An etcher builder needs a pneumatic wafer lifter for the load lock of its 300 mm machines. A transfer fork brings in a wafer. The lifter takes it off the fork, holds it while the fork withdraws, and later gives it back. The lock is pumped down and vented for every exchange. No grease or wear debris may reach the chamber, and the wafer must not touch metal.

The lifter is lowered from inside the lock, already wired, through a 63 mm opening in the floor. Round the opening the floor carries its own 64 x 2 O-ring in a 68 x 1.5 mm step, with four M5 threads and two 4 mm dowel holes on a 76 mm circle. Below the floor is room air. The direction to the wafer differs between machines. The fork enters square to the line from lifter to wafer. Its tines stand 150 mm apart inside and end 70 mm past the wafer's centre.

The host gives air at 4 to 5 bar through 4 mm tubes, and reads both ends of the stroke at 24 V through two two-pin plugs of 2.5 mm pitch.

The maker is a precision machine shop building 300 a year. It has no budget for moulds or dies, and one fitter sets up each unit.

| Target | Value |
|---|---|
| Lift | 16 mm, adjustable up to 50 mm/s |
| Payload | one wafer, 128 g |
| Wafer centre from opening's axis | 193 mm |
| Raised wafer above floor | 115 mm, repeating within ±0.1 mm |
| Heading | any; holds against 3 N m |
| Levelling on site | ±0.2° in both directions |
| Life | 10 years at 250,000 lifts a year |
| Helium leak | at most 1e-9 Pa m³/s |
| Depth below floor, with air fittings | at most 360 mm |
| Mass | at most 3.5 kg |
| Cost to make | at most 1,500 euros |

## Design

**What the lift has to push**

The wafer weighs only 1.3 N. The moving parts and wafer together come to about 15 N. I allow 15 N for the vacuum seal's spring force and 15 N for air seal friction, so lifting in a vented lock takes 45 N.

Throttled cylinders move evenly when loaded to less than half their thrust. At 4 bar a 16 mm bore gives 80 N and would be loaded to 56%. A 20 mm bore gives 314 mm² x 0.4 MPa = 126 N and is loaded to 36%, so I take 20 mm.

**One column through a 63 mm hole**

Putting the cylinder beside the guide would save depth. But a 19 mm guide and a 24 mm barrel, with walls between them, put the two axes about 25 mm apart. The 30 N of weight and spring force would then tilt the guide with 0.75 N m on every lift. The brief allows 360 mm of depth, so everything stands in line: bellows, guide, coupling, cylinder.

The housing is 55 mm across. Its 88 mm flange seats on the floor, with four M5 screw holes and two 4 mm pins on the 76 mm circle, and a plain turned land closes on the floor's O-ring. One side of the flange has a flat. In aluminium the housing weighs about 205 cm³ x 2.7 = 0.55 kg. In stainless it would weigh 1.6 kg and take the lifter past 3.5 kg.

Below the housing, three posts carry the cylinder. A closed tube would hide the coupling and switches. The fourth corner is left for the switch rail.

**No sliding seal in the vacuum**

An O-ring on the shaft is cheap, but it needs grease and sheds wear debris into the lock. I use an edge-welded bellows, 25 mm outside and 13 mm inside, with vacuum inside it. Its 52 folds share the stroke at 16 / 52 = 0.31 mm each.

I estimate ±300 MPa at the welds once the pump cycle is added. That is too much for 316L, so the capsule is ordered in hardened AM350, rated for 3 million cycles. A 1.5 mm side hole vents the space round it and admits the helium probe.

Air pushes the shaft up with about 284 mm² x 0.1 MPa = 28 N. Lowering an empty blade then takes roughly 35 N, and the rod side gives 106 N at 4 bar.

**Guiding a wafer 193 mm off the axis**

Arm, blade and wafer weigh about 13 N, centred some 70 mm out. That is 0.9 N m, and I design for 1.5. A round shaft in bushes with an anti-rotation pin loses here: 0.02 mm of play at a pin 20 mm out becomes 0.19 mm at the wafer.

A bought 10 mm ball spline, lightly preloaded, guides and keeps the heading in one unit. Its two nuts are centred 35 mm apart in an aluminium sleeve, each keyed and locked by a set screw. A side screw locks the sleeve in the housing. The spline ends in the 316 output shaft's hub, where its shoulder takes the push and a 3 mm spring pin the pull and the torque.

**Thrust without side load**

The cylinder must not fight the spline. The rod's 12 mm head floats 0.8 mm each way between the dog, which is screwed to the spline, and a keeper plate. Pilots and screw holes can add up to 0.5 mm of offset, so the float covers it.

End play shows directly in the raised height, because the top stop acts on the piston while vacuum can lift the shaft. Each head is therefore ground to suit its own dog, leaving 0.06 mm.

**Two ends, set and reported**

At the top the piston meets a rubber ring. At the bottom a polyurethane pad in the dog meets a cap on an M5 stop screw, set from below. Vented and at 5 bar it bears 132 + 15 = 147 N, or 1.9 MPa on a 10 mm pad. The stop lies 16 mm off the axis, which adds 2.4 N m to the guide. With the overhang that is 3.9 N m at rest, or 111 N on each nut. A landing briefly adds to it, so the spline's load rating is still to be confirmed.

An encoder would report every height, but the host asks only for the two ends and the cost aim rules it out. Two microswitches with simulated roller levers and a slotted cam do the job. No wire moves. The leads leave through the cover's open side, lie close on the cover and end in two panel connectors. Two push-in fittings take the air. In-line speed controllers throttle the exhaust.

**An arm that can be aimed and levelled**

The arm's bore turns freely on the shaft's 8 mm tip. Two M5 cup-point screws lock it. At 2.5 N m each presses with about 2.5 kN, so they hold 2 x 2,500 N x 0.17 x 7.7 mm = 6.5 N m. The arm is stainless for stiffness. A pocket of about 1,400 mm² by 25 mm deep saves 0.28 kg.

Shims would level the blade, but by trial and error. Instead an aluminium plate over the arm rocks on a 4 mm pin along the reach and bends at a 1.5 mm flexure across it. Each direction has one pair of opposed screws. The far root screw also takes out the loaded blade's droop, which I estimate at 4.4 mrad.

The blade is 4 mm anodised aluminium with three fluoroelastomer pads, which stand 1 mm proud and keep the wafer off the metal. Its 127 mm width leaves 11.5 mm to each tine, and 7.6 mm at the one tip where the blade rounds into its side band. The band itself begins 89.5 mm past the wafer's centre, beyond the fork's tips.

**Cut from stock, 300 times a year**

A cast housing would need a pattern or a die, and its seal faces would still be turned. So the cost aim and the volume both point to stock:

- **Turned:** housing, joint ring, sleeve, shaft, bellows ring, posts and cylinder parts. Their bores and shoulders share one axis.
- **Milled:** dog, port caps, arm, levelling plate and blade.
- **Laser-cut:** keeper, cam, nut plates and bumpers, all flat. The cover is cut and then rolled.
- **Bent once:** the 2 mm steel switch rail, which is also the connector bracket. Its windows lie close to the bend, so they are milled afterwards.

**Building it and opening it again**

The bellows is welded to shaft and ring first. The spline is pinned to the shaft on the bench, so no torque passes through the bellows. This core enters the housing from below. The joint ring follows, the side screw locks the guide, and only then are the bellows ring's screws drawn up, so the bellows lies untwisted.

Dog, rod, posts and cylinder follow, then switches and cover. After the drive is lowered through the floor, the air tubes are pushed in from below and the arm and blade go on. The switches are reached through the cover's gap. For the cam and the coupling, the tubes are pulled off, the leads laid aside and the cover slid off its loosened screws. A new bellows means stripping the drive.

**Check against the brief**

- **Lift and payload:** met, 16 mm between stops with 126 N against 45 N.
- **Speed:** to be set and tested. At 50 mm/s the air moves at only 3.2 m/s in a 2.5 mm passage.
- **Wafer position:** met at 193 mm out; the height is nominally 115 mm. But the loaded blade droops a little, and levelling by 0.2° along the reach shifts the height by 191 mm x 0.0035 = 0.7 mm, and no adjustment sets it back. The height stays open: the shaft's shoulder must be cut lower and made up with shims under the arm.
- **Height repeat:** to be tested; I estimate about ±0.05 mm.
- **Heading:** any angle. The arm's set screws hold 6.5 N m. The spline and the side screw's grip on the sleeve are to be tested at 3 N m.
- **Levelling:** met. With 0.2° in both directions at once, the plate's worst corner uses 0.45 of its 0.5 mm gap.
- **Life:** to be tested. The bellows is rated for 3 million cycles against 2.5 million; seals and switches are unproven.
- **Leak:** to be tested, the bellows through the side hole and the floor's O-ring from below.
- **Floor opening:** met, but tight. The wired drive stays within 31 mm of the axis, leaving 0.5 mm a side, so the leads must be laid carefully.
- **Depth:** met, 323 mm of the allowed 360 to the end of the speed controllers.
- **Mass:** under 3 kg, an estimate to be weighed.
- **Cost:** not costed. Machining times and bought parts must be added up against 1,500 euros before release. Stock material, a bought spline and plain switches serve it.

There is no brake. Without air, vacuum can make the lowered shaft creep upward, so the host must keep the lowering port under pressure. In a vented lock the raised wafer sinks, as 30 N of weight and spring force beat 15 N of friction. The host's stop circuit shuts off the air, so neither is solved: the etcher builder must be asked whether pressure can be held, or the drive needs a rod lock.

design.py (build123d, millimetres) builds the pieces and their assembly, and ends with product, the parts list, where each made piece names the folder of its shop programs. Its other words: bodies: what moves as one, the first standing still; joins: how the copies of a body hold; joints: a tree, each at 0 in the pose drawn; holds_by: the pair that keeps a setting, or hand, or load; flexible: thin and springy; stops: copies that meet at the end of a range; followers: pushed along until they touch; springs: their two ends; cables: drawn only; order: each copy with the way it comes from, and how far; show: about six seconds of the product at work; stands: false if it is held, hung or bolted down; mounted: what a wall, door or bench holds; tube: a soft hose that may be pinched shut; part_of: the larger machine; carries: the load of its use; yearly: how many are made in a year; spec: the ratings, loads, sizes and flows of such a product; drives: what moves each axis; tools: tool points with their payload. Part 1 of 2:

FILE: design.py
"""Pneumatic wafer lifter for a 300 mm load lock: 20 mm bore, 16 mm stroke, ball spline guide, welded bellows."""
import math

from build123d import *


# Levels run along the lift axis from the flange's underside, with the shaft at the top of its stroke.
# Across the axis, x points to the side port and y to the arm. A profile is a loop of (diameter, z, chamfer).
STROKE = 16
BORE = 20
PITCH = {2: 0.4, 2.5: 0.45, 3: 0.5, 4: 0.7, 5: 0.8, 6: 1}
CLEAR = {2: 2.4, 2.5: 2.9, 3: 3.4, 4: 4.5, 5: 5.5}
LEAD = 0.3  # lead-in at bores and shaft ends
SLIP = 0.04  # play of a pilot in its bore
TOMMY_D = 2.5  # holes for a tommy bar or pin spanner


def polar(radius, angle):
    return radius * math.cos(math.radians(angle)), radius * math.sin(math.radians(angle))


# Housing. The wired drive, which stays inside a radius of 31, goes down through a 63 mm opening in the chamber floor; the air tubes are
# pushed in afterwards. The flange seats, locates and seals on its underside: the pins enter the floor, and the plain, finish-turned land
# inside the bolt holes closes on the floor's own 64 x 2 O-ring, which the air holds outward in a 68 x 1.5 step round the opening
BODY_D, BODY_L = 55, 121
FLANGE_D, FLANGE_T, FLANGE_FLAT = 88, 16, 37
BOSS_D, BOSS_TOP = 41, 26
FLANGE_R, FLANGE_HOLE = 38, CLEAR[5]
FLANGE_HOLES = [polar(FLANGE_R, a) for a in range(45, 360, 90)]
PIN_D, PIN_L, PIN_IN, PIN_HOLE = 4, 16, 8, 3.98
PINS = [polar(FLANGE_R, a) for a in (90, 270)]
SIDE_SCREW_Z, SIDE_SCREW_SEAT, SIDE_SCREW_BORE = -76, 24, 6
VENT_Z, VENT_D = -27, 1.5
CASE_BORE, CASE_TOP, CASE_RELIEF_D, THROAT_D = 42, 12, 34, 12
BELLOWS_SCREWS, BELLOWS_SCREW_BORE, BELLOWS_SCREW_SEAT = [polar(13.5, a) for a in range(45, 360, 90)], 6, 23
RING_SCREW_R, RING_SCREW_TAP = 24.5, 8
RING_SCREW_ANGLES = range(0, 360, 90)
RING_SCREWS = [polar(RING_SCREW_R, a) for a in RING_SCREW_ANGLES]
HOUSING = [(CASE_BORE, -BODY_L, 0.5), (BODY_D, -BODY_L, LEAD), (BODY_D, 0), (FLANGE_D, 0, 0.5), (FLANGE_D, FLANGE_T, 0.5),
           (BOSS_D, FLANGE_T), (BOSS_D, BOSS_TOP, 0.5), (THROAT_D, BOSS_TOP, 0.5), (THROAT_D, CASE_TOP + 1),
           (CASE_RELIEF_D, CASE_TOP + 1), (CASE_RELIEF_D, CASE_TOP), (CASE_BORE, CASE_TOP)]

# Cover
COVER_D, COVER_T = 52, 0.5  # inside
COVER_FROM, COVER_TO = -27, 283  # the rest is the switches' slot
COVER_SCREW_ANGLES = (-14, 257)
COVER_SCREW_LOW, COVER_SCREW_HIGH, COVER_SCREW_TAP = -239.5, -128.5, 4.5
KEYHOLE_D, KEYHOLE_RUN, COVER_SLOT_RUN, COVER_CORNER = 5, 5, 2, 1

# Joint ring
RING_Z, RING_RIM, RING_T = -BODY_L, 5, 16.5
RING_SPIGOT, RING_BORE, RING_LIP, RING_HOLE = 4, 28, 3.5, 13
RING_NOTCH_W, RING_NOTCH_FLOOR, RING_FLAT_TOP, RING_FLAT_CORNER = 6, 1.5, 10, 3
SEAT_D = COVER_D - 0.12
JOINT_RING = [(RING_HOLE, -RING_T, LEAD), (SEAT_D, -RING_T, 0.5), (SEAT_D, -RING_RIM), (BODY_D, -RING_RIM, LEAD), (BODY_D, 0, LEAD),
              (CASE_BORE - SLIP, 0), (CASE_BORE - SLIP, RING_SPIGOT, 0.5), (RING_BORE, RING_SPIGOT, 0.5),
              (RING_BORE, RING_LIP - RING_T), (RING_HOLE, RING_LIP - RING_T)]

# Bellows and its ring
# Each end of the capsule is centred on a register and edge-welded to a thin lip, which stands on a neck.
# The ring's own four screws draw it metal to metal under the boss, so that its step alone sets the O-ring's squeeze, 25%.
# A fold works 0.31 a stroke. With the lock's pump cycle its welds see +-300 MPa, which hardened AM350 endures and 316L does not.
BELLOWS_OD, BELLOWS_ID, BELLOWS_L, BELLOWS_FREE, BELLOWS_FOLDS, BELLOWS_T = 25, 13, 36, 48, 52, 0.1
LIP_T, NECK_D, NECK_L, REGISTER_D, REGISTER_H = 0.3, 21, 3.2, 22, 0.3
BELLOWS_RING_T, BELLOWS_SEAL_D, BELLOWS_SEAL_H, BELLOWS_SCREW_TAP = 10, 36.4, 1.5, 6
BELLOWS_RING_Z = CASE_TOP - BELLOWS_RING_T
BELLOWS_Z = BELLOWS_RING_Z - NECK_L - LIP_T - BELLOWS_L


def weld_end(face, side):
    """Neck, lip and register of an end piece whose bellows lies at face, above it (side 1) or below (-1)."""
    back = face - side * LIP_T
    return [(NECK_D, back - side * NECK_L), (NECK_D, back), (BELLOWS_OD, back), (BELLOWS_OD, face),
            (REGISTER_D - SLIP, face), (REGISTER_D - SLIP, face + side * REGISTER_H, 0.1)][::side]


BELLOWS_RING = [(THROAT_D, -NECK_L - LIP_T - REGISTER_H, LEAD), *weld_end(-NECK_L - LIP_T, -1), (CASE_BORE - SLIP, 0, LEAD),
                (CASE_BORE - SLIP, BELLOWS_RING_T - BELLOWS_SEAL_H, LEAD), (BELLOWS_SEAL_D, BELLOWS_RING_T - BELLOWS_SEAL_H),
                (BELLOWS_SEAL_D, BELLOWS_RING_T, LEAD), (THROAT_D, BELLOWS_RING_T, LEAD)]

# Output shaft. Its hub takes the spline's spigot, and a cross pin carries thrust and the heading's torque in both senses.
# It is a slotted spring pin in drilled H12 holes, each with a lead-in, and takes up 0.1 of mismatch between them; its slot faces along the lift.
ARM_Z = 71
SHAFT_D, TIP_D, TIP_L = 10, 8, 41.5
HUB_D, HUB_L, HUB_BORE, HUB_BORE_L = 16, 10, 8, 11
CROSS_PIN_D, CROSS_PIN_H, CROSS_PIN_WALL, CROSS_PIN_TAPER, CROSS_PIN_SLOT = 3, 5, 0.6, 0.6, 0.36  # ISO 8752
COLLAR_Z = HUB_L + NECK_L + LIP_T
SHAFT_Z = BELLOWS_Z - COLLAR_Z
SHOULDER = ARM_Z - SHAFT_Z
SET_SCREW_LEVELS, TIP_GROOVE_D, TIP_GROOVE_W = (16.5, 36), 7.4, 5  # the grooves take the burr of the cup points
SET_SCREW_M, SET_SCREW_L, SET_SCREW_CUP = 5, 8, 2.5  # tightened to 2.5 N m, the two hold 6.5 N m by friction alone
TIP_FIT = TIP_D - 0.02  # h7 in the arm's H7
TIP_GROOVES = [SHOULDER + z - TIP_GROOVE_W / 2 for z in SET_SCREW_LEVELS]


def groove(rim, root, start, width):
    return [(rim, start), (root, start), (root, start + width), (rim, start + width)]


OUTPUT_SHAFT = [(0, HUB_BORE_L), (HUB_BORE, HUB_BORE_L), (HUB_BORE, 0, LEAD), (HUB_D, 0, LEAD), (HUB_D, HUB_L), *weld_end(COLLAR_Z, 1),
                (SHAFT_D, COLLAR_Z + REGISTER_H), (SHAFT_D, SHOULDER), (TIP_FIT, SHOULDER),
                *[p for z in TIP_GROOVES for p in groove(TIP_FIT, TIP_GROOVE_D, z, TIP_GROOVE_W)], (TIP_FIT, SHOULDER + TIP_L, 0.5), (0, SHOULDER + TIP_L)]

# Ball spline and its sleeve
# The keys clock the nuts, and a set screw locks each against the bore, which takes out its play.
# The sleeve stands on the joint ring's floor, free at its top, and the side screw locks it there.
NUT_D, NUT_L, NUT_GAP, NUT_FIT = 19, 30, 5, 18.99
SPLINE_L, SPIGOT_D, SPIGOT_L, SPLINE_AF, SPLINE_FLATS, SPLINE_TAP, SPLINE_BALL = 94, HUB_BORE - 0.02, HUB_BORE_L - 0.5, 8, 4, 10, 2
SPLINE_Z = SHAFT_Z - SPLINE_L
KEY_W, KEY_L, KEY_IN, KEY_OUT = 3, 10, 1.8, 1.4  # DIN 6885
SLEEVE_Z, SLEEVE_L = RING_Z - RING_T + RING_LIP, 2 * NUT_L + NUT_GAP
SLEEVE_NOSE_D, SLEEVE_NOSE_L, SLEEVE_TAP = 27.5, 17.5, 6.5
NUT_LEVELS = (SLEEVE_Z, SLEEVE_Z + NUT_L + NUT_GAP)
NUT_SCREW_M, NUT_SCREW_L, NUT_SCREWS = 4, 10, [SLEEVE_L / 2 + side * 10 for side in (-1, 1)]
GUIDE_SLEEVE = [(NUT_D, 0, 0.5), (SLEEVE_NOSE_D, 0, 0.5), (SLEEVE_NOSE_D, SLEEVE_NOSE_L), (CASE_BORE - SLIP, SLEEVE_NOSE_L, 0.5),
                (CASE_BORE - SLIP, SLEEVE_L, 0.8), (NUT_D, SLEEVE_L, 0.5)]
NUT_SPACER_BORE = 12
NUT_SPACER = [(NUT_SPACER_BORE, 0, LEAD), (NUT_D - 0.1, 0, LEAD), (NUT_D - 0.1, NUT_GAP, LEAD), (NUT_SPACER_BORE, NUT_GAP, LEAD)]

# End plate and port caps
END_Z, END_T = -247, 21
PORT_X, STOP_X = 16, -16
TIE_R, TIE_ANGLES, TIE_NOTCH_W, TIE_NOTCH_H = 21.5, (45, 135, 225), 8, 5
TIES = [polar(TIE_R, a) for a in TIE_ANGLES]
RAIL_SEAT, RAIL_WALL = -16, 7
CAP_T, CAP_SPIGOT_D, CAP_SPIGOT_L, CAP_SEAL_D, CAP_SEAL_H, CAP_SCREW_TAP = 3.5, 7, 3, 11, 1.15, 5.5
CAP_SOCKET = CAP_SPIGOT_L + 1
HEAD_CAP_D, HEAD_CAP_W = 31, 17.5
HEAD_CAP_SCREWS = [(x, y) for x in (-5, 5) for y in (-10.5, 10.5)]
PIPE_CAP_D, PIPE_CAP_FLAT, PIPE_CAP_RIM = 22, 6.8, 25
PIPE_CAP_SCREWS = [(0, -8), (0, 8)]
CAP_SCREWS = HEAD_CAP_SCREWS + [(PORT_X + x, y) for x, y in PIPE_CAP_SCREWS]
STOP_TAP = 12

# Cylinder
# The bore is honed over size by what its hard coat grows inward, and polished to Ra 0.2 after coating: it ends at 20 H8.
# Bore, rod, wear band and both moving seals go together with fluorinated clean-room grease.
BORE_COAT = 0.03
BARREL_D, BARREL_L, SOCKET_H, SEAL_GROOVE_W, SEAL_GROOVE_H, SEAL_GROOVE_IN = 24, 32, 6, 1.3, 0.8, 2
BARREL_Z = END_Z + END_T - SOCKET_H
PIPE_D, AIR_D = 6, 2.5
TUBE_PLAY = 0.1  # barrel and pipe float on their O-rings
BUMPER_D, BUMPER_BORE, BUMPER_T, BUMPER_SINK, BUMPER_GAP = 18, 11, 1.5, 1, 3  # the lower one takes the piston when the stop screw is backed out
SEAL_STARTS = (SEAL_GROOVE_IN, BARREL_L - SEAL_GROOVE_IN - SEAL_GROOVE_W)


def sealed_tube(outside, bore):
    """A tube with an O-ring groove near each end."""
    rim = outside - TUBE_PLAY
    grooves = [p for z in SEAL_STARTS for p in groove(rim, outside - 2 * SEAL_GROOVE_H, z, SEAL_GROOVE_W)]
    lead = 0.5 if bore > PIPE_D else 0
    return [(bore, 0.05, lead), (rim, 0.05, LEAD), *grooves, (rim, BARREL_L - 0.05, LEAD), (bore, BARREL_L - 0.05, lead)]


BARREL, AIR_PIPE = sealed_tube(BARREL_D, BORE + BORE_COAT), sealed_tube(PIPE_D, AIR_D)
END_PLATE = [(CAP_SEAL_D, 0), (SEAT_D, 0, LEAD), (SEAT_D, END_T, 0.5), (BARREL_D, END_T, LEAD), (BARREL_D, END_T - SOCKET_H),
             (BUMPER_D, END_T - SOCKET_H), (BUMPER_D, END_T - SOCKET_H - BUMPER_SINK), (CAP_SPIGOT_D, END_T - SOCKET_H - BUMPER_SINK),
             (CAP_SPIGOT_D, CAP_SEAL_H), (CAP_SEAL_D, CAP_SEAL_H)]
ROD_D, ROD_SEAL_D, ROD_SEAL_H, BUSH_D, BUSH_L = 8, 11, 2.5, 12, 8
BUSH_PRESS = 0.045  # the bush is s7; its bore is sold oversize and is drawn as it closes on the pressing mandrel, to H7
ROD_COVER_Z = BARREL_Z + BARREL_L - SOCKET_H
ROD_COVER_D, ROD_COVER_T, ROD_COVER_H, ROD_COVER_BOSS = COVER_D - 0.2, 13, 23.5, 18
ROD_COVER_FLAT, ROD_COVER_FLAT_ANGLE = 15.5, -60
AIR_ROOM_D, AIR_ROOM_TOP, CROSS_H, PLUG_TAP = 10, 11.5, 9.5, 4.5
ROD_COVER = [(BARREL_D, 0, LEAD), (ROD_COVER_D, 0, LEAD), (ROD_COVER_D, ROD_COVER_T, LEAD), (ROD_COVER_BOSS, ROD_COVER_T),
             (ROD_COVER_BOSS, ROD_COVER_H, 0.5), (BUSH_D, ROD_COVER_H, 0.5), (BUSH_D, ROD_COVER_H - BUSH_L), (ROD_SEAL_D, ROD_COVER_H - BUSH_L),
             (ROD_SEAL_D, ROD_COVER_H - BUSH_L - ROD_SEAL_H), (ROD_D + 0.3, ROD_COVER_H - BUSH_L - ROD_SEAL_H), (ROD_D + 0.3, AIR_ROOM_TOP),
             (AIR_ROOM_D, AIR_ROOM_TOP), (AIR_ROOM_D, SOCKET_H + BUMPER_SINK), (BUMPER_D, SOCKET_H + BUMPER_SINK), (BUMPER_D, SOCKET_H), (BARREL_D, SOCKET_H)]
PISTON_D, PISTON_L, PISTON_PILOT, PISTON_TAP, PISTON_HOLE_R, PISTON_HOLE_H = 19.7, 14, 1.5, 7.7, 6, 4
BAND_D, BAND_T, BAND_W, BAND_H = 16.94, 1.5, 4.15, 2  # the split band closes on its groove, and runs with 0.06 of play
PISTON_SEAL_D, PISTON_SEAL_W, PISTON_SEAL_H = 16.5, 2.65, 8.5  # 12% of squeeze, for a sliding air seal
PISTON_Z = BARREL_Z + BARREL_L - (BUMPER_T - BUMPER_SINK) - PISTON_L
PISTON = [(0, 0), (PISTON_D, 0, LEAD), *groove(PISTON_D, BAND_D, BAND_H, BAND_W), *groove(PISTON_D, PISTON_SEAL_D, PISTON_SEAL_H, PISTON_SEAL_W),
          (PISTON_D, PISTON_L, LEAD), (ROD_D, PISTON_L, LEAD), (ROD_D, PISTON_L - PISTON_PILOT), (0, PISTON_L - PISTON_PILOT)]

# Dog, with the floating joint in its underside and the pad that cushions the down stroke in its tail
DOG_D, DOG_T, DOG_ARM_T, DOG_SLOT_H = 25, 16, 11, 3
DOG_Z = SPLINE_Z + DOG_SLOT_H - DOG_T
ROD_HEAD_D, SIDE_FLOAT = 12, 0.8  # the rod floats so far each way; pilots and screw holes can add up to 0.5
DOG_POCKET_D, DOG_POCKET_H, DOG_SCREW_BORE, DOG_SCREW_SEAT = ROD_HEAD_D + 2 * SIDE_FLOAT, 3.5, 9, 9
DOG_TAIL_W, FINGER_X, FINGER_W, FINGER_END, DOG_CORNER = 13, -3, 7, -19.7, 3.5
STOP_PAD_D, STOP_PAD_T, STOP_PAD_SINK = 10, 3, 1  # it bears with its whole face: 1.9 MPa at 5 bar, about 3 at a landing
STOP_PAD_Z = DOG_Z + STOP_PAD_SINK - STOP_PAD_T
KEEPER_T, KEEPER_HOLE, KEEPER_FLAT, KEEPER_SCREW_TAP = 2, ROD_D + 2 * SIDE_FLOAT, 9, 7
KEEPER_SCREWS = [polar(9.3, a) for a in range(0, 360, 120)]
ROD_Z = PISTON_Z + PISTON_L - PISTON_PILOT
ROD_FLOAT = 0.06  # end play of the rod's head between dog and keeper; the head is ground to suit its dog, within 0.01
ROD_L, ROD_HEAD_T, ROD_STUD, ROD_TOMMY = DOG_Z + DOG_POCKET_H - ROD_Z, DOG_POCKET_H - ROD_FLOAT, 6.5, 39
ROD_FIT = ROD_D - 0.03
RELIEF_W = 1.3  # thread reliefs
PISTON_ROD = [(0, -ROD_STUD), (5, -ROD_STUD, 0.5), *groove(5, 3.8, -RELIEF_W, RELIEF_W)[:3], (ROD_FIT, 0, 0.5), (ROD_FIT, ROD_L - ROD_HEAD_T),
              (ROD_HEAD_D, ROD_L - ROD_HEAD_T, LEAD), (ROD_HEAD_D, ROD_L, 0.5), (0, ROD_L)]

# Posts, their spacers and the stop screw. A pilot at each end of post and spacer keeps joint ring, rod cover and end plate on one axis.
POST_D, POST_STUD, POST_TAP, POST_TOMMY = 8, 7, 8.5, 28
PILOT_D, PILOT_L, PILOT_SEAT, SPACER_BORE = 6, 2.5, 3, 4.3
PILOT_FIT = PILOT_D - SLIP
POST_Z = ROD_COVER_Z + ROD_COVER_T
POST_L = RING_Z - RING_T - POST_Z
STUD_Z = POST_L + PILOT_L


def piloted(length):
    """The outside of a post or spacer: length between its shoulders, and a pilot beyond each."""
    return [(PILOT_FIT, -PILOT_L, LEAD), (PILOT_FIT, 0), (POST_D, 0), (POST_D, length), (PILOT_FIT, length), (PILOT_FIT, length + PILOT_L, LEAD)]


POST = [(0, -PILOT_L), *piloted(POST_L), *groove(4, 3, STUD_Z, RELIEF_W)[1:], (4, STUD_Z + POST_STUD, 0.5), (0, STUD_Z + POST_STUD)]
SPACER_L = ROD_COVER_Z - END_Z - END_T
POST_SPACER = [(SPACER_BORE, -PILOT_L, LEAD), *piloted(SPACER_L), (SPACER_BORE, SPACER_L + PILOT_L, LEAD)]
STOP_Z, STOP_D, STOP_CHAMFER = END_Z - 10, 5, 0.5
# The stop cap is wider than the pad and seats on the screw's end. It goes on once the screw has passed the rod cover.
STOP_CAP_D, STOP_CAP_L, STOP_CAP_BORE, STOP_CAP_SOCKET = 12, 8, STOP_D + 0.05, 5
STOP_CAP_Z = STOP_PAD_Z - STROKE - STOP_CAP_L
STOP_CAP = [(0, STOP_CAP_SOCKET), (STOP_CAP_BORE, STOP_CAP_SOCKET), (STOP_CAP_BORE, 0, LEAD), (STOP_CAP_D, 0, LEAD), (STOP_CAP_D, STOP_CAP_L, LEAD), (0, STOP_CAP_L)]
STOP_L, STOP_THREAD, STOP_SLOT_W, STOP_SLOT_H = STOP_CAP_Z + STOP_CAP_SOCKET - STOP_Z, 25, 0.8, 1.5
STOP_SCREW = [(0, 0), (STOP_D, 0, STOP_CHAMFER), (STOP_D, STOP_L, STOP_CHAMFER), (0, STOP_L)]

# Switch rail with the connector bracket
RAIL_T, RAIL_BEND_R, RAIL_X0, RAIL_X1, RAIL_TOP = 2, 1.6, 7.5, 23, -131.5
BRACKET_Z, BRACKET_X0, BRACKET_EDGE, BRACKET_CORNER = -262, -19, -5.1, 1  # outer face
RAIL_SCREW_LOW, RAIL_SCREW_HIGH, RAIL_SCREW_TAP = (13.5, -230), (17, -134.5), 5.8  # x and level
SWITCH_X, SWITCH_MID, SWITCH_APART, SLOT_W, SLOT_FROM, SLOT_TO = 12.5, DOG_Z + (DOG_ARM_T - STROKE) / 2, 22.4, 2.3, -215, -141
NUT_PLATE_L, NUT_PLATE_W, NUT_PLATE_T = 16, 6, 2
CONNECTOR_XS, CONNECTOR_Y = (-9, 13), -9.2
# The receptacle's panel cut-out: its wings fold through the window, and its hood passes the notch.
WINDOW_W, WINDOW_H, WINDOW_R, WINDOW_NOTCH_W, HOOD_H = 14, 5.2, 0.8, 8.6, 1.3

# Switch cam. A switch trips with its lever 10.7 +-0.8 from its screws and bears 1.2 more; the cam presses it 0.6 past
# that point, about 2 before the end of the stroke. The cam's slots set how deep, and the rail's slot sets where.
CAM_GAP, CAM_W, CAM_T, CAM_DWELL, CAM_RAMP, CAM_SET = 10.1, 11, 3, 22, 2.4, 1
CAM_SCREW_PITCH, CAM_SCREW_TAP = 5.5, 5.8
CAM_SCREWS = [(DOG_ARM_T + side * CAM_SCREW_PITCH) / 2 for side in (-1, 1)]

# Arm, levelling plate and blade: x points from the shaft to the wafer's centre
HEADING = 32
ARM_T, ARM_EDGE, ARM_WAIST_R = 30, 0.5, 8
ARM_LEFT, ARM_RIGHT, ARM_NOSE, ARM_END, NOSE_RIGHT = -28.5, 30, -7, 121, 12
ARM_KNEE, ARM_TIP, ARM_WAIST, ARM_HIP, NOSE_CORNER = 34.5, 22.5, 21, 55, 4
RIB_FROM, RIB_TO, ARM_H, NOSE_T = 2, 9, 43, 33
NOSE_STEP, NOSE_STEP_R = -9, 5.5  # from here on the nose has its full height, round the shaft
WEDGE = [(NOSE_RIGHT, ARM_WAIST), (ARM_RIGHT, ARM_HIP), (ARM_RIGHT, ARM_END), (ARM_TIP, ARM_END), (ARM_LEFT, ARM_KNEE)]
ARM_OUTLINE = [(ARM_LEFT, ARM_NOSE + NOSE_CORNER), (ARM_LEFT + NOSE_CORNER, ARM_NOSE), (NOSE_RIGHT - NOSE_CORNER, ARM_NOSE), (NOSE_RIGHT, ARM_NOSE + NOSE_CORNER), *WEDGE]
ARM_POCKET, ARM_POCKET_R, ARM_FLOOR = [(-24, 23), (8, 23), (25.5, 56), (25.5, 63), (-6.5, 63), (-24, 33.5)], 5.5, 5
ARM_VENT, ARM_VENT_D = (-2.5, 31), 8
BED_Z, LEVEL_GAP, LEVEL_STEP, LEVEL_FROM = ARM_Z + ARM_T, 0.5, 48.5, RIB_TO + 0.2
LEVEL_Z, LEVEL_H, LEVEL_EDGE, BLADE_T = BED_Z + LEVEL_GAP, ARM_H - ARM_T - LEVEL_GAP, 0.3, 4
LEVEL_OUTLINE = [(ARM_LEFT, LEVEL_FROM), (NOSE_RIGHT, LEVEL_FROM), *WEDGE]
# The blade is levelled with a wafer on it. Each axis has one pair of screws, which lock each other.
# Along the reach, where it droops 4.4 mrad, the plate tips on a pin that lies in a half-round cradle in arm and plate: the far root screw
# goes in a fifth of a turn, and the near one locks it at 0.7 N m, which puts 60 MPa on the cradles.
# Across the reach the flexure bends: the push screw sets it, and the pull screw locks it at 0.8 N m.
# Both stand on the pin's axis, so that neither pair loads the other.
FLEX_Y, FLEX_W, FLEX_WEB, FLEX_DIP = 21, 4, 1.5, 2
ROCKER_X, ROCKER_Y, ROCKER_D, ROCKER_L, ROCKER_ARMS = 2, 15, 4, 8, (-18, 6)
CRADLE_L, CRADLE_H = ROCKER_L - 0.6, (ROCKER_D - LEVEL_GAP) / 2  # the round ends of the arm's cradle keep the pin in place
ROOT_SCREWS, ROOT_SCREW_BORE, ROOT_SCREW_SEAT, ROOT_SCREW_TAP = [(ROCKER_X + x, ROCKER_Y) for x in ROCKER_ARMS], 6, 8.5, 8
PUSH_SCREW, PUSH_L = (ROCKER_X, 76), 12
PULL_SCREW, PULL_BORE, PULL_SINK, PULL_TAP = (ROCKER_X, 67.5), 8, 1, 9.5
BLADE_SCREWS, BLADE_SINK_D = [(-7, 55.5), (19, 55.5), (15, 92), (24, 110)], 6.8
BLADE_Z = LEVEL_Z + LEVEL_H - BLADE_T
REACH, PAD_R, OPENING_D, BAND_EDGE, BLADE_CORNER, HOOK_R, ROOT_R = 193, 63.5, 62, 89.5, 31.5, 33, 15
NOTCH_X, NOTCH_Y, NOTCH_R = 6, 62.5, 4  # it leaves the push and pull screws free
WAFER_PADS = [(REACH + x, y) for x, y in (polar(56.5, a) for a in (30, 150, 270))]
PAD_D, PAD_H, PAD_STEM_D, PAD_GRIP, PAD_BARB_D, PAD_BARB_L, PAD_RECESS_D = 5, 1, 2.5, 2.5, 3.2, 1.2, 3.5
WAFER_PAD = [(0, -PAD_GRIP - PAD_BARB_L), (PAD_STEM_D - 0.5, -PAD_GRIP - PAD_BARB_L), (PAD_BARB_D, -PAD_GRIP), (PAD_STEM_D, -PAD_GRIP),
             (PAD_STEM_D, 0), (PAD_D, 0), (PAD_D, PAD_H, 0.5), (0, PAD_H)]
WEDGE_SLOPE = (ARM_TIP - ARM_LEFT) / (ARM_END - ARM_KNEE)

# Bought units
SWITCH_L, SWITCH_H, SWITCH_T, SWITCH_BELOW, SWITCH_PITCH, SWITCH_HOLE = 19.8, 10.2, 6.4, 2.9, 9.5, 2.35
LEVER_HINGE, LEVER_L, LEVER_W, LEVER_T, LEVER_LIFT, PLUNGER_X = (-8.6, 7.6), 15.8, 3.6, 0.3, 12.5, -2.5
HUMP_R, HUMP_RISE = 1.3, 0.75  # the lever's simulated roller
LEVER_PRESSED = LEVER_LIFT - math.degrees(math.asin((CAM_GAP - HUMP_R - LEVER_HINGE[1]) / math.hypot(LEVER_L, HUMP_RISE)) - math.atan(HUMP_RISE / LEVER_L))
TERMINAL_XS, TERMINAL_W, TERMINAL_L, TERMINAL_T = (-8, 0.8, 8), 3.2, 3.5, 0.5
SLEEVE_TAIL, SLEEVE_LEAN, SLEEVE_TURN, WIRE_D = 4, 50, 20, 1.4  # each sleeve is shrunk with its lead swept toward the connectors
CONNECTOR_W, CONNECTOR_H, CONNECTOR_NOSE, CONNECTOR_BACK, CONNECTOR_CAVITY, CONNECTOR_PITCH = 7, 5, 16.5, 4.5, 8, 2.5
WING_KNEE, WING_TIP, WING_T, CONNECTOR_FLANGE, HOOD_L = 5.5, 9.3, 0.8, 17, 4
TUBE_D, TUBE_GRIP, TUBE_BEND_R, TUBE_DROOP, TUBE_FREE = 4, 11, 30, 12, 11
FITTING_D, FITTING_H, FITTING_THREAD, COLLAR_D, COLLAR_H, FITTING_L = 9.5, 14.5, 3.5, 10, 2.2, 17.5
THROTTLE_L, THROTTLE_D, THROTTLE_BLOCK, THROTTLE_W, THROTTLE_BACK, THROTTLE_FRONT, THROTTLE_HOLES = 38, 10.5, 21, 12, 8, 9.5, 14
THROTTLE_RING_H, THROTTLE_TURRET, NEEDLE_SEAT = 1.3, 11, 6
TUBE_TURNS, NEEDLE_TURNS = (0, -8), (146, 100)  # about each tube: which way it hangs, and where its needle points

UP, DOWN = (Align.CENTER, Align.CENTER, Align.MIN), (Align.CENTER, Align.CENTER, Align.MAX)
FLIP = Rot(180, 0, 0)


def chamfered(profile):
    """The profile as (radius, z) points, with its chamfers cut."""
    corners = [Vector(p[0] / 2, p[1]) for p in profile]
    points = []
    for k, (corner, p) in enumerate(zip(corners, profile)):
        size = p[2] if len(p) > 2 else 0
        sides = (corners[k - 1], corners[(k + 1) % len(corners)])
        points += [corner + (side - corner).normalized() * size for side in sides] if size else [corner]
    points = [(round(p.X, 4), round(p.Y, 4)) for p in points]
    return [p for k, p in enumerate(points) if p != points[k - 1]]


def half_section(profile):
    with BuildSketch(Plane.XZ) as section:
        with BuildLine():
            Polyline(*chamfered(profile), close=True)
        make_face()
    return section.sketch


def turned(profile):
    with BuildPart() as piece:
        revolve(half_section(profile), Axis.Z)
    return piece.part


def point_of(d):
    """Length of a 118 degree drill's point."""
    return d / 2 / math.tan(math.radians(59))


def drilled(d, depth, lead=0):
    """A drilled hole down from z = 0, with its point and a lead-in."""
    mouth = [(d + 2 * lead, 0), (d, -lead)] if lead else [(d, 0)]
    return turned([(0, 0), *mouth, (d, -depth), (0, -depth - point_of(d))])


def tapped(m, depth):
    """A blind thread down from z = 0; the drill goes three pitches further."""
    core, floor = m - PITCH[m], depth + 3 * PITCH[m]
    return turned([(0, 0), (m, 0), (m, -depth), (core, -depth), (core, -floor), (0, -floor - point_of(core))])


def seat(d, depth):
    """A flat-bottomed bore down from z = 0, with a lead-in."""
    return turned([(0, 0), (d + 2 * LEAD, 0), (d, -LEAD), (d, -depth), (0, -depth)])


def on_face(points, z, under=False):
    """Places on the face at z, which looks down if under."""
    return [Pos(x, y, z) * (FLIP if under else Pos()) for x, y in points]


def radial(angle, radius, z):
    """A place on a cylinder, with z pointing outward."""
    return Rot(0, 0, angle) * Pos(radius, 0, z) * Rot(0, 90, 0)


def on_rail(x, z, y=RAIL_SEAT):
    """A place on the rail's side of the drive, with z pointing outward."""
    return Pos(x, y, z) * Rot(90, 0, 0)


def rim_notches(radius, angles, width, z):
    """Round-ended notches that run out through a rim."""
    with BuildSketch(Plane.XY.offset(z)) as notches:
        for angle in angles:
            SlotCenterPoint(polar(radius + width, angle), polar(radius, angle), width)
    return notches.sketch


# ---- Housing and guide

def make_housing():
    with BuildPart() as housing:
        revolve(half_section(HOUSING), Axis.Z)
        with Locations((-FLANGE_FLAT, 0, 0)):
            Box(FLANGE_D, FLANGE_D, FLANGE_T, align=(Align.MAX, Align.CENTER, Align.MIN), mode=Mode.SUBTRACT)
        with Locations(*on_face(BELLOWS_SCREWS, BOSS_TOP)):
            CounterBoreHole(CLEAR[3] / 2, BELLOWS_SCREW_BORE / 2, BOSS_TOP - BELLOWS_SCREW_SEAT, BOSS_TOP - CASE_TOP)
        with Locations(*FLANGE_HOLES):
            Hole(FLANGE_HOLE / 2)
        with Locations(*on_face(PINS, 0, under=True)):
            add(drilled(PIN_HOLE, PIN_IN + 1, LEAD), mode=Mode.SUBTRACT)
        with Locations(*on_face(RING_SCREWS, -BODY_L, under=True)):
            add(tapped(3, RING_SCREW_TAP), mode=Mode.SUBTRACT)
        with Locations(radial(180, SIDE_SCREW_SEAT, SIDE_SCREW_Z)):
            Cylinder(SIDE_SCREW_BORE / 2, BODY_D, align=UP, mode=Mode.SUBTRACT)
            Cylinder(CLEAR[3] / 2, SIDE_SCREW_SEAT, align=DOWN, mode=Mode.SUBTRACT)
        with Locations(radial(180, 0, VENT_Z)):
            Cylinder(VENT_D / 2, BODY_D, align=UP, mode=Mode.SUBTRACT)  # vent and helium port
    return housing.part


def make_joint_ring():
    with BuildPart() as ring:
        revolve(half_section(JOINT_RING), Axis.Z)
        extrude(rim_notches(RING_SCREW_R, RING_SCREW_ANGLES, RING_NOTCH_W, -RING_NOTCH_FLOOR), -RING_T, mode=Mode.SUBTRACT)
        with Locations(*RING_SCREWS):
            Hole(CLEAR[3] / 2)
        with BuildSketch(Plane.XY.offset(-RING_FLAT_TOP)):  # the rail's seat
            with Locations((0, RAIL_SEAT)):
                RectangleRounded(BODY_D, BODY_D, RING_FLAT_CORNER, align=(Align.MIN, Align.MAX))
        extrude(amount=-RING_T, mode=Mode.SUBTRACT)
        with Locations(*on_face(TIES, -RING_T, under=True)):
            add(seat(PILOT_D, PILOT_SEAT), mode=Mode.SUBTRACT)
            add(tapped(4, PILOT_SEAT + POST_TAP), mode=Mode.SUBTRACT)
        with Locations(on_rail(RAIL_SCREW_HIGH[0], RAIL_SCREW_HIGH[1] - RING_Z)):
            add(tapped(2.5, RAIL_SCREW_TAP), mode=Mode.SUBTRACT)
        with Locations(*[radial(a, COVER_D / 2, COVER_SCREW_HIGH - RING_Z) for a in COVER_SCREW_ANGLES]):
            add(tapped(2, COVER_SCREW_TAP), mode=Mode.SUBTRACT)
    return ring.part


def make_output_shaft():
    with BuildPart() as shaft:
        revolve(half_section(OUTPUT_SHAFT), Axis.Z)
        with Locations(radial(0, HUB_D / 2, CROSS_PIN_H)):
            add(drilled(CROSS_PIN_D, HUB_D, LEAD), mode=Mode.SUBTRACT)
    return shaft.part


def make_bellows_ring():  # welded in a fixture that clocks its screw holes to the shaft's cross hole
    with BuildPart() as ring:
        revolve(half_section(BELLOWS_RING), Axis.Z)
        with Locations(*on_face(BELLOWS_SCREWS, BELLOWS_RING_T)):
            add(tapped(3, BELLOWS_SCREW_TAP), mode=Mode.SUBTRACT)
    return ring.part


def make_guide_sleeve():
    with BuildPart() as sleeve:
        revolve(half_section(GUIDE_SLEEVE), Axis.Z)
        Box(NUT_D / 2 + KEY_OUT, KEY_W, SLEEVE_L, align=(Align.MIN, Align.CENTER, Align.MIN), mode=Mode.SUBTRACT)
        with Locations(radial(180, CASE_BORE / 2, SIDE_SCREW_Z - SLEEVE_Z)):
            add(tapped(3, SLEEVE_TAP), mode=Mode.SUBTRACT)
        with Locations(*[radial(180, 0, z) for z in NUT_SCREWS]):
            Cylinder(NUT_SCREW_M / 2, CASE_BORE, align=UP, mode=Mode.SUBTRACT)
    return sleeve.part


def make_nut_spacer():
    with BuildPart() as spacer:
        revolve(half_section(NUT_SPACER), Axis.Z)
    return spacer.part


# ---- Drive

def dog_outline():
    with BuildSketch() as outline:
        Circle(DOG_D / 2)
        SlotCenterPoint((STOP_X / 2, 0), (STOP_X, 0), DOG_TAIL_W)  # lands on the stop cap
        with Locations((FINGER_X, 0)):
            Rectangle(FINGER_W, -FINGER_END, align=(Align.CENTER, Align.MAX))  # carries the switch cam
        fillet([v for v in outline.vertices() if abs(math.hypot(v.X, v.Y) - DOG_D / 2) < 0.01 and v.X < DOG_D / 4], DOG_CORNER)
    return outline.sketch


def make_dog():
    with BuildPart() as dog:
        extrude(dog_outline(), DOG_ARM_T)
        Cylinder(DOG_D / 2, DOG_T, align=UP)
        with Locations((0, 0, DOG_T)):
            Box(SPLINE_AF + SLIP, DOG_D, DOG_SLOT_H, align=DOWN, mode=Mode.SUBTRACT)  # takes the spline's flats
        Hole(CLEAR[5] / 2)
        Cylinder(DOG_SCREW_BORE / 2, DOG_SCREW_SEAT, align=UP, mode=Mode.SUBTRACT)
        Cylinder(DOG_POCKET_D / 2, DOG_POCKET_H, align=UP, mode=Mode.SUBTRACT)  # the rod's head floats here
        with Locations((STOP_X, 0)):
            Cylinder(STOP_PAD_D / 2, STOP_PAD_SINK, align=UP, mode=Mode.SUBTRACT)
        with Locations(*on_face(KEEPER_SCREWS, 0, under=True)):
            add(tapped(2.5, KEEPER_SCREW_TAP), mode=Mode.SUBTRACT)
        with Locations(*[on_rail(FINGER_X, z, FINGER_END) for z in CAM_SCREWS]):
            add(tapped(2.5, CAM_SCREW_TAP), mode=Mode.SUBTRACT)
    return dog.part


def cam_outline():
    """y runs along the stroke; the face with its two ramps looks toward the switches."""
    with BuildSketch() as outline:
        with Locations((SWITCH_X - CAM_GAP, 0)):
            Rectangle(CAM_W, CAM_DWELL + 2 * CAM_RAMP, align=(Align.MAX, Align.CENTER))
        chamfer(outline.vertices().group_by(Axis.X)[-1], CAM_RAMP)
        fillet(outline.vertices().group_by(Axis.X)[0], CAM_RAMP)
        with Locations((FINGER_X, 0)), GridLocations(0, CAM_SCREW_PITCH, 1, 2):
            SlotCenterToCenter(2 * CAM_SET, CLEAR[2.5], mode=Mode.SUBTRACT)
    return outline.sketch


def make_switch_cam():
    with BuildPart() as cam:
        extrude(cam_outline(), CAM_T)
    return cam.part


def keeper_outline():
    with BuildSketch() as outline:
        Circle(DOG_D / 2)
        with Locations((-KEEPER_FLAT, 0)):
            Rectangle(DOG_D, DOG_D, align=(Align.MAX, Align.CENTER), mode=Mode.SUBTRACT)  # clears the stop's pad and cap
        Circle(KEEPER_HOLE / 2, mode=Mode.SUBTRACT)
        with Locations(*KEEPER_SCREWS):
            Circle(CLEAR[2.5] / 2, mode=Mode.SUBTRACT)
    return outline.sketch


def make_keeper():
    with BuildPart() as keeper:
        extrude(keeper_outline(), KEEPER_T)
    return keeper.part


def make_piston_rod():
    with BuildPart() as rod:
        revolve(half_section(PISTON_ROD), Axis.Z)
        with Locations(radial(0, 0, ROD_TOMMY)):
            Cylinder(TOMMY_D / 2, 2 * ROD_D, mode=Mode.SUBTRACT)
    return rod.part


def make_piston():
    with BuildPart() as piston:
        revolve(half_section(PISTON), Axis.Z)
        with Locations((0, 0, PISTON_L - PISTON_PILOT)):
            add(tapped(5, PISTON_TAP), mode=Mode.SUBTRACT)
        with Locations(*on_face([(-PISTON_HOLE_R, 0), (PISTON_HOLE_R, 0)], 0, under=True)):
            add(drilled(TOMMY_D, PISTON_HOLE_H), mode=Mode.SUBTRACT)
    return piston.part


def make_barrel():
    with BuildPart() as barrel:
        revolve(half_section(BARREL), Axis.Z)
    return barrel.part


def make_air_pipe():  # feeds the rod side
    with BuildPart() as pipe:
        revolve(half_section(AIR_PIPE), Axis.Z)
    return pipe.part


def make_bumper():
    with BuildPart() as bumper:
        Cylinder(BUMPER_D / 2, BUMPER_T, align=UP)
        Hole(BUMPER_BORE / 2)
        Box(BUMPER_D, BUMPER_GAP, BUMPER_T, align=(Align.MIN, Align.CENTER, Align.MIN), mode=Mode.SUBTRACT)  # lets the air past a seated piston
    return bumper.part


def make_rod_cover():
    with BuildPart() as cover:
        revolve(half_section(ROD_COVER), Axis.Z)
        with Locations(radial(ROD_COVER_FLAT_ANGLE, ROD_COVER_FLAT, 0)):
            Box(ROD_COVER_D, ROD_COVER_D, ROD_COVER_D, align=UP, mode=Mode.SUBTRACT)  # clears the rail
        with Locations(*on_face(TIES, ROD_COVER_T), *on_face(TIES, 0, under=True)):
            add(seat(PILOT_D, ROD_COVER_T), mode=Mode.SUBTRACT)
        with Locations((STOP_X, 0)):
            Hole(CLEAR[5] / 2)
        with Locations(*on_face([(PORT_X, 0)], 0, under=True)):
            add(seat(PIPE_D, SOCKET_H), mode=Mode.SUBTRACT)
            add(drilled(AIR_D, CROSS_H), mode=Mode.SUBTRACT)
        with Locations(radial(0, ROD_COVER_D / 2, CROSS_H)):
            Cylinder(AIR_D / 2, ROD_COVER_D / 2, align=DOWN, mode=Mode.SUBTRACT)
            Cylinder(3 / 2, PLUG_TAP, align=DOWN, mode=Mode.SUBTRACT)
    return cover.part


def make_post():
    with BuildPart() as post:
        revolve(half_section(POST), Axis.Z)
        with Locations(Pos(0, 0, -PILOT_L) * FLIP):
            add(tapped(4, PILOT_L + POST_TAP), mode=Mode.SUBTRACT)
        with Locations(radial(0, 0, POST_TOMMY)):
            Cylinder(TOMMY_D / 2, 2 * POST_D, mode=Mode.SUBTRACT)
    return post.part


def make_post_spacer():
    with BuildPart() as spacer:
        revolve(half_section(POST_SPACER), Axis.Z)
    return spacer.part


def make_end_plate():
    with BuildPart() as plate:
        revolve(half_section(END_PLATE), Axis.Z)
        with Locations((RAIL_WALL, RAIL_SEAT, 0)):
            Box(COVER_D, COVER_D, END_T, align=(Align.MIN, Align.MAX, Align.MIN), mode=Mode.SUBTRACT)
        extrude(rim_notches(TIE_R, TIE_ANGLES, TIE_NOTCH_W, 0), TIE_NOTCH_H, mode=Mode.SUBTRACT)
        with Locations(*on_face(TIES, END_T)):
            Hole(CLEAR[4] / 2)
            add(seat(PILOT_D, PILOT_SEAT), mode=Mode.SUBTRACT)
        with Locations((STOP_X, 0, STOP_TAP)):
            Hole(5 / 2)
            Cylinder(CLEAR[5] / 2, END_T, align=UP, mode=Mode.SUBTRACT)
        with Locations((PORT_X, 0, 0)):  # the side port
            Hole(AIR_D / 2)
            Cylinder(CAP_SEAL_D / 2, CAP_SEAL_H, align=UP, mode=Mode.SUBTRACT)
            Cylinder(CAP_SPIGOT_D / 2, CAP_SOCKET, align=UP, mode=Mode.SUBTRACT)
        with Locations((PORT_X, 0, END_T)):
            add(seat(PIPE_D, SOCKET_H), mode=Mode.SUBTRACT)
        with Locations(*on_face(CAP_SCREWS, 0, under=True)):
            add(tapped(2.5, CAP_SCREW_TAP), mode=Mode.SUBTRACT)
        with Locations(on_rail(RAIL_SCREW_LOW[0], RAIL_SCREW_LOW[1] - END_Z)):
            add(tapped(2.5, RAIL_SCREW_TAP), mode=Mode.SUBTRACT)
        with Locations(*[radial(a, COVER_D / 2, COVER_SCREW_LOW - END_Z) for a in COVER_SCREW_ANGLES]):
            add(tapped(2, COVER_SCREW_TAP), mode=Mode.SUBTRACT)
    return plate.part


def head_cap_outline():
    with BuildSketch() as outline:
        Circle(HEAD_CAP_D / 2)
        Rectangle(HEAD_CAP_W, 2 * HEAD_CAP_D, mode=Mode.INTERSECT)
    return outline.sketch


def pipe_cap_outline():
    with BuildSketch() as outline:
        Circle(PIPE_CAP_D / 2)
        with Locations((-PORT_X, 0)):
            Circle(PIPE_CAP_RIM, mode=Mode.INTERSECT)
        with Locations((-PIPE_CAP_FLAT, 0)):
            Rectangle(PIPE_CAP_D, 2 * PIPE_CAP_D, align=(Align.MIN, Align.CENTER), mode=Mode.INTERSECT)
    return outline.sketch


def port_cap(outline, screws):
    with BuildPart() as cap:
        extrude(outline, CAP_T, dir=(0, 0, -1))
        Cylinder((CAP_SPIGOT_D - SLIP) / 2, CAP_SPIGOT_L, align=UP)
        chamfer(cap.faces().sort_by(Axis.Z)[-1].edges(), LEAD)
        Hole(5 / 2)  # M5 air port
        with Locations(*screws):
            Hole(CLEAR[2.5] / 2)
    return cap.part


def make_head_cap():
    return port_cap(head_cap_outline(), HEAD_CAP_SCREWS)


def make_pipe_cap():
    return port_cap(pipe_cap_outline(), PIPE_CAP_SCREWS)


def make_stop_screw():
    with BuildPart() as screw:
        revolve(half_section(STOP_SCREW), Axis.Z)
        Box(POST_D, STOP_SLOT_W, STOP_SLOT_H, align=UP, mode=Mode.SUBTRACT)
    return screw.part


def make_stop_cap():
    with BuildPart() as cap:
        revolve(half_section(STOP_CAP), Axis.Z)
    return cap.part


# ---- Sheet metal

def bracket_face():
    """The connector bracket beyond its bend; y is measured from the rail's seat."""
    with BuildSketch() as face:
        with Locations((BRACKET_X0, RAIL_BEND_R)):
            Rectangle(RAIL_X1 - BRACKET_X0, BRACKET_EDGE - RAIL_SEAT - RAIL_BEND_R, align=(Align.MIN, Align.MIN))
        chamfer([v for v in face.vertices() if v.X < 0 or v.Y > 2 * RAIL_BEND_R], BRACKET_CORNER)
    return face.sketch

def bracket_windows():  # they lie close to the bend and are milled after it, with round corners
    with BuildSketch() as windows:
        with Locations(*[(x, CONNECTOR_Y - RAIL_SEAT) for x in CONNECTOR_XS]):
            RectangleRounded(WINDOW_W, WINDOW_H, WINDOW_R)
            RectangleRounded(WINDOW_NOTCH_W, WINDOW_H / 2 + HOOD_H, WINDOW_R, align=(Align.CENTER, Align.MAX))
    return windows.sketch


def make_switch_rail():
    """The origin lies on the rail's seat, in the bracket's outer face."""
    with BuildPart() as rail:
        with BuildSketch(Plane.YZ.offset(RAIL_X0)):
            with Locations((RAIL_BEND_R, RAIL_BEND_R + RAIL_T)):
                Circle(RAIL_BEND_R + RAIL_T)
                Circle(RAIL_BEND_R, mode=Mode.SUBTRACT)
                Rectangle(RAIL_X0, RAIL_X0, align=(Align.MAX, Align.MAX), mode=Mode.INTERSECT)
            with Locations((0, RAIL_BEND_R + RAIL_T)):
                Rectangle(RAIL_T, RAIL_TOP - BRACKET_Z - RAIL_BEND_R - RAIL_T, align=(Align.MAX, Align.MIN))
        extrude(amount=RAIL_X1 - RAIL_X0)
        extrude(bracket_face(), RAIL_T, dir=(0, 0, 1))
        extrude(bracket_windows(), RAIL_T, dir=(0, 0, 1), mode=Mode.SUBTRACT)
        with BuildSketch(Plane.XZ):
            with Locations((SWITCH_X, (SLOT_FROM + SLOT_TO) / 2 - BRACKET_Z)):
                SlotCenterToCenter(SLOT_TO - SLOT_FROM, SLOT_W, rotation=90)
            with Locations(*[(x, z - BRACKET_Z) for x, z in (RAIL_SCREW_LOW, RAIL_SCREW_HIGH)]):
                Circle(CLEAR[2.5] / 2)
        extrude(amount=RAIL_T, mode=Mode.SUBTRACT)
    return rail.part


def make_nut_plate():
    with BuildPart() as plate:
        with BuildSketch():
            RectangleRounded(NUT_PLATE_W, NUT_PLATE_L, 1)
        extrude(amount=NUT_PLATE_T)
        with GridLocations(0, SWITCH_PITCH, 1, 2):
            Hole(2 / 2)
    return plate.part


COVER_L = RING_Z - RING_RIM - 0.3 - END_Z


def cover_openings():
    """The keyhole and the open slot of one row of cover screws; y runs along the cover, which slides down off loosened screws."""
    with BuildSketch() as openings:
        with Locations((0, COVER_SCREW_LOW - END_Z + KEYHOLE_RUN)):
            Circle(KEYHOLE_D / 2)
        with Locations((0, COVER_SCREW_LOW - END_Z + KEYHOLE_RUN / 2)):
            SlotCenterToCenter(KEYHOLE_RUN, CLEAR[2], rotation=90)
        SlotCenterPoint((0, COVER_L), (0, COVER_SCREW_HIGH - END_Z - COVER_SLOT_RUN), CLEAR[2])
    return openings.sketch


def make_cover():
    with BuildPart() as cover:
        with BuildSketch(Plane.XZ.rotated((0, 0, COVER_FROM))):
            with Locations((COVER_D / 2, 0)):
                Rectangle(COVER_T, COVER_L, align=(Align.MIN, Align.MIN))
        revolve(axis=Axis.Z, revolution_arc=COVER_TO - COVER_FROM)
        fillet(cover.edges().sort_by(SortBy.LENGTH)[:4], COVER_CORNER)
        for angle in COVER_SCREW_ANGLES:
            with BuildSketch(Plane.YZ.rotated((0, 0, angle))):
                add(cover_openings())
            extrude(amount=COVER_D, mode=Mode.SUBTRACT)
    return cover.part


# ---- Arm and blade

def arm_pocket():
    with BuildSketch() as pocket:
        Polygon(*ARM_POCKET, align=None)
        fillet(pocket.vertices(), ARM_POCKET_R)
    return pocket.sketch


def nose_step():
    """The low corner of the arm's nose; it runs out past the outline."""
    with BuildSketch() as step:
        with Locations((NOSE_STEP, RIB_FROM)):
            RectangleRounded(NOSE_STEP - ARM_LEFT + 2 * NOSE_STEP_R, RIB_FROM - ARM_NOSE + 2 * NOSE_STEP_R, NOSE_STEP_R, align=(Align.MAX, Align.MAX))
    return step.sketch


def wedge_outline(corners):
    with BuildSketch() as outline:
        Polygon(*corners, align=None)
        fillet(outline.vertices().sort_by_distance((*WEDGE[0], 0))[0], ARM_WAIST_R)
    return outline.sketch


def cradle(length):
    """A round-ended bed for the rocker pin, along y about the origin."""
    with BuildPart() as bed:
        with BuildSketch():
            SlotCenterToCenter(length, ROCKER_D, rotation=90)
            split(bisect_by=Plane.YZ)
        revolve(axis=Axis.Y)
    return bed.part


def make_arm():
    with BuildPart() as arm:
        extrude(wedge_outline(ARM_OUTLINE), ARM_H)
        chamfer(arm.faces().sort_by(Axis.Z)[0].edges(), ARM_EDGE)
        with Locations((0, RIB_TO, ARM_T)):
            Box(ARM_END, ARM_END, ARM_H, align=(Align.CENTER, Align.MIN, Align.MIN), mode=Mode.SUBTRACT)  # the plate's bed
        with BuildSketch(Plane.XY.offset(NOSE_T)):
            add(nose_step())
        extrude(amount=ARM_H, mode=Mode.SUBTRACT)
        with BuildSketch(Plane.XY.offset(ARM_FLOOR)):
            add(arm_pocket())
        extrude(amount=ARM_T, mode=Mode.SUBTRACT)
        with Locations(ARM_VENT):
            Hole(ARM_VENT_D / 2)
        with Locations(FLIP):
            add(drilled(TIP_D, ARM_H, ARM_EDGE), mode=Mode.SUBTRACT)
        with Locations(*[radial(0, 0, z) for z in SET_SCREW_LEVELS]):
            Cylinder(SET_SCREW_M / 2, NOSE_RIGHT, align=UP, mode=Mode.SUBTRACT)
        with Locations((ROCKER_X, ROCKER_Y, ARM_T + LEVEL_GAP / 2)):
            add(cradle(CRADLE_L), mode=Mode.SUBTRACT)
        with Locations(*on_face(ROOT_SCREWS, ARM_T)):
            add(tapped(3, ROOT_SCREW_TAP), mode=Mode.SUBTRACT)
        with Locations((*PULL_SCREW, ARM_T)):
            add(tapped(4, PULL_TAP), mode=Mode.SUBTRACT)
    return arm.part


def make_levelling_plate():
    with BuildPart() as plate:
        extrude(wedge_outline(LEVEL_OUTLINE), LEVEL_H)
        chamfer(plate.faces().sort_by(Axis.Z)[0].edges(), LEVEL_EDGE)
        with BuildSketch(Plane.XZ), Locations((ROCKER_X, -LEVEL_GAP / 2)):
            Circle(ROCKER_D / 2)  # the cradle runs right through the root
        extrude(amount=-FLEX_Y, mode=Mode.SUBTRACT)
        with BuildSketch(Plane.YZ):
            with Locations((LEVEL_STEP, LEVEL_H - BLADE_T)):
                Rectangle(ARM_END, LEVEL_H, align=(Align.MIN, Align.MIN))  # the blade's bed
            with Locations((FLEX_Y, 0)):
                SlotOverall(2 * (LEVEL_H - FLEX_DIP - FLEX_WEB), FLEX_W, rotation=90)
            with Locations((FLEX_Y, LEVEL_H - FLEX_DIP + FLEX_W / 2)):
                Circle(FLEX_W / 2)
        extrude(amount=ARM_END, both=True, mode=Mode.SUBTRACT)
        with Locations(*on_face(ROOT_SCREWS, LEVEL_H)):
            CounterBoreHole(CLEAR[3] / 2, ROOT_SCREW_BORE / 2, LEVEL_H - ROOT_SCREW_SEAT)
        with Locations(*BLADE_SCREWS):
            Hole(3 / 2)
        with Locations(PUSH_SCREW):
            Hole(4 / 2)
        with Locations((*PULL_SCREW, LEVEL_H - BLADE_T)):
            CounterBoreHole(CLEAR[4] / 2, PULL_BORE / 2, PULL_SINK)
    return plate.part


def blade_outline():
    def slant(y):
        return ARM_LEFT + (y - ARM_KNEE) * WEDGE_SLOPE, y

    near, far, root = REACH - PAD_R, REACH + PAD_R, LEVEL_STEP + 0.1
    with BuildSketch() as outline:
        with BuildLine():
            Polyline((far, 0), (far, ARM_END - BLADE_CORNER), (far - BLADE_CORNER, ARM_END), (ARM_TIP, ARM_END),
                     (NOTCH_X, ARM_KNEE + (NOTCH_X - ARM_LEFT) / WEDGE_SLOPE), (NOTCH_X, NOTCH_Y), slant(NOTCH_Y), slant(root),
                     (ARM_RIGHT, root), (ARM_RIGHT, BAND_EDGE), (near, BAND_EDGE), (near, 0))
            ThreePointArc((near, 0), (REACH, -PAD_R), (far, 0))
        make_face()
        for corner, radius in (((NOTCH_X, NOTCH_Y), NOTCH_R), ((ARM_RIGHT, BAND_EDGE), ROOT_R), ((near, BAND_EDGE), HOOK_R)):
            fillet(outline.vertices().sort_by_distance((*corner, 0))[0], radius)
    return outline.sketch


def make_blade():
    with BuildPart() as blade:
        extrude(blade_outline(), BLADE_T, dir=(0, 0, 1))
        with Locations((REACH, 0)):
            Hole(OPENING_D / 2)
        with Locations(*on_face(WAFER_PADS, 0, under=True)):
            CounterBoreHole(PAD_STEM_D / 2, PAD_RECESS_D / 2, BLADE_T - PAD_GRIP)
        with Locations(*on_face(BLADE_SCREWS, BLADE_T)):
            CounterSinkHole(CLEAR[3] / 2, BLADE_SINK_D / 2, counter_sink_angle=90)
    return blade.part


# ---- Standard parts

def socketed(profile, across, top, depth):
    with BuildPart() as screw:
        revolve(half_section(profile), Axis.Z)
        with BuildSketch(Plane.XY.offset(top)):
            RegularPolygon(across / 2, 6, major_radius=False)
        extrude(amount=-depth, mode=Mode.SUBTRACT)
    return screw.part


def shank(m, length):
    return [(0, -length), (m, -length, 0.12 * m)]


def make_cap_screw(m, length):  # ISO 4762
    head, key = {2.5: (4.5, 2), 3: (5.5, 2.5), 4: (7, 3), 5: (8.5, 4)}[m]
    return socketed([*shank(m, length), (m, 0), (head, 0), (head, m, 0.09 * m), (0, m)], key, m, 0.55 * m)


def make_set_screw(m, length):  # ISO 4026
    return socketed([*shank(m, length), (m, 0), (0, 0)], m / 2, 0, 0.5 * m)


def make_heading_screw():  # ISO 4029, cup point
    m, length, cup = SET_SCREW_M, SET_SCREW_L, SET_SCREW_CUP
    return socketed([(0, point_of(cup) - length), (cup, -length), (m, (m - cup) / 2 - length), (m, 0), (0, 0)], m / 2, 0, 0.5 * m)


def make_countersunk_screw():  # ISO 10642 M3 x 10
    return socketed([*shank(3, 10), (3, -1.86), (6.72, 0), (0, 0)], 2, 0, 1.2)


def make_pan_screw(m, length):  # ISO 7045
    high = {2: 1.6, 2.5: 2.1}[m]
    with BuildPart() as screw:
        revolve(half_section([*shank(m, length), (m, 0), (2 * m, 0), (2 * m, high), (0, high)]), Axis.Z)
        fillet(screw.faces().sort_by(Axis.Z)[-1].edges(), 0.55 * high)
        with BuildSketch(Plane.XY.offset(high)):
            Rectangle(1.1 * m, 0.25 * m)
            Rectangle(0.25 * m, 1.1 * m)
        extrude(amount=-0.6 * high, mode=Mode.SUBTRACT)
    return screw.part


def make_lock_nut():  # ISO 4032 M5
    with BuildPart() as nut:
        with BuildSketch():
            RegularPolygon(8 / 2, 6, major_radius=False)
        extrude(amount=4.7)
        revolve(half_section([(5, 0), (9.4, 0, 0.65), (9.4, 4.7, 0.65), (5, 4.7)]), Axis.Z, mode=Mode.INTERSECT)
    return nut.part


def make_washer():  # ISO 7089 M5
    return turned([(5.3, 0), (10, 0), (10, 1), (5.3, 1)])


def make_dowel(d, length):  # ISO 2338
    return turned([(0, 0), (d, 0, d / 10), (d, length, d / 10), (0, length)])


def make_spring_pin():  # ISO 8752, as fitted
    with BuildPart() as pin:
        Cylinder(CROSS_PIN_D / 2, HUB_D, align=UP)
        chamfer(pin.edges().filter_by(GeomType.CIRCLE), CROSS_PIN_TAPER, CROSS_PIN_WALL / 2)
        Hole(CROSS_PIN_D / 2 - CROSS_PIN_WALL)
        Box(CROSS_PIN_D, CROSS_PIN_SLOT, HUB_D, align=(Align.MIN, Align.CENTER, Align.MIN), mode=Mode.SUBTRACT)
    return pin.part


def make_o_ring(bore, cord):
    with BuildPart() as ring:
        Torus((bore + cord) / 2, cord / 2)
    return ring.part


def make_rod_bush():
    return turned([(ROD_D, 0, 0.4), (BUSH_D + BUSH_PRESS, 0, 0.4), (BUSH_D + BUSH_PRESS, BUSH_L, 0.4), (ROD_D, BUSH_L, 0.4)])


def make_wafer_pad():
    return turned(WAFER_PAD)


def make_stop_pad():
    return turned([(0, 0), (STOP_PAD_D, 0), (STOP_PAD_D, STOP_PAD_T), (0, STOP_PAD_T)])


def make_wear_band():
    with BuildPart() as band:
        revolve(half_section([(BAND_D, 0), (BAND_D + 2 * BAND_T, 0), (BAND_D + 2 * BAND_T, 4), (BAND_D, 4)]), Axis.Z, 354)
    return band.part


def make_key():  # DIN 6885 A
    with BuildPart() as key:
        with BuildSketch():
            SlotOverall(KEY_L, KEY_W)
        extrude(amount=KEY_W)
    return key.part


def ball_rows():
    with BuildSketch() as rows:
        with GridLocations(0, SHAFT_D + SPLINE_BALL / 4, 1, 2):
            Circle(SPLINE_BALL / 2)
    return rows.sketch
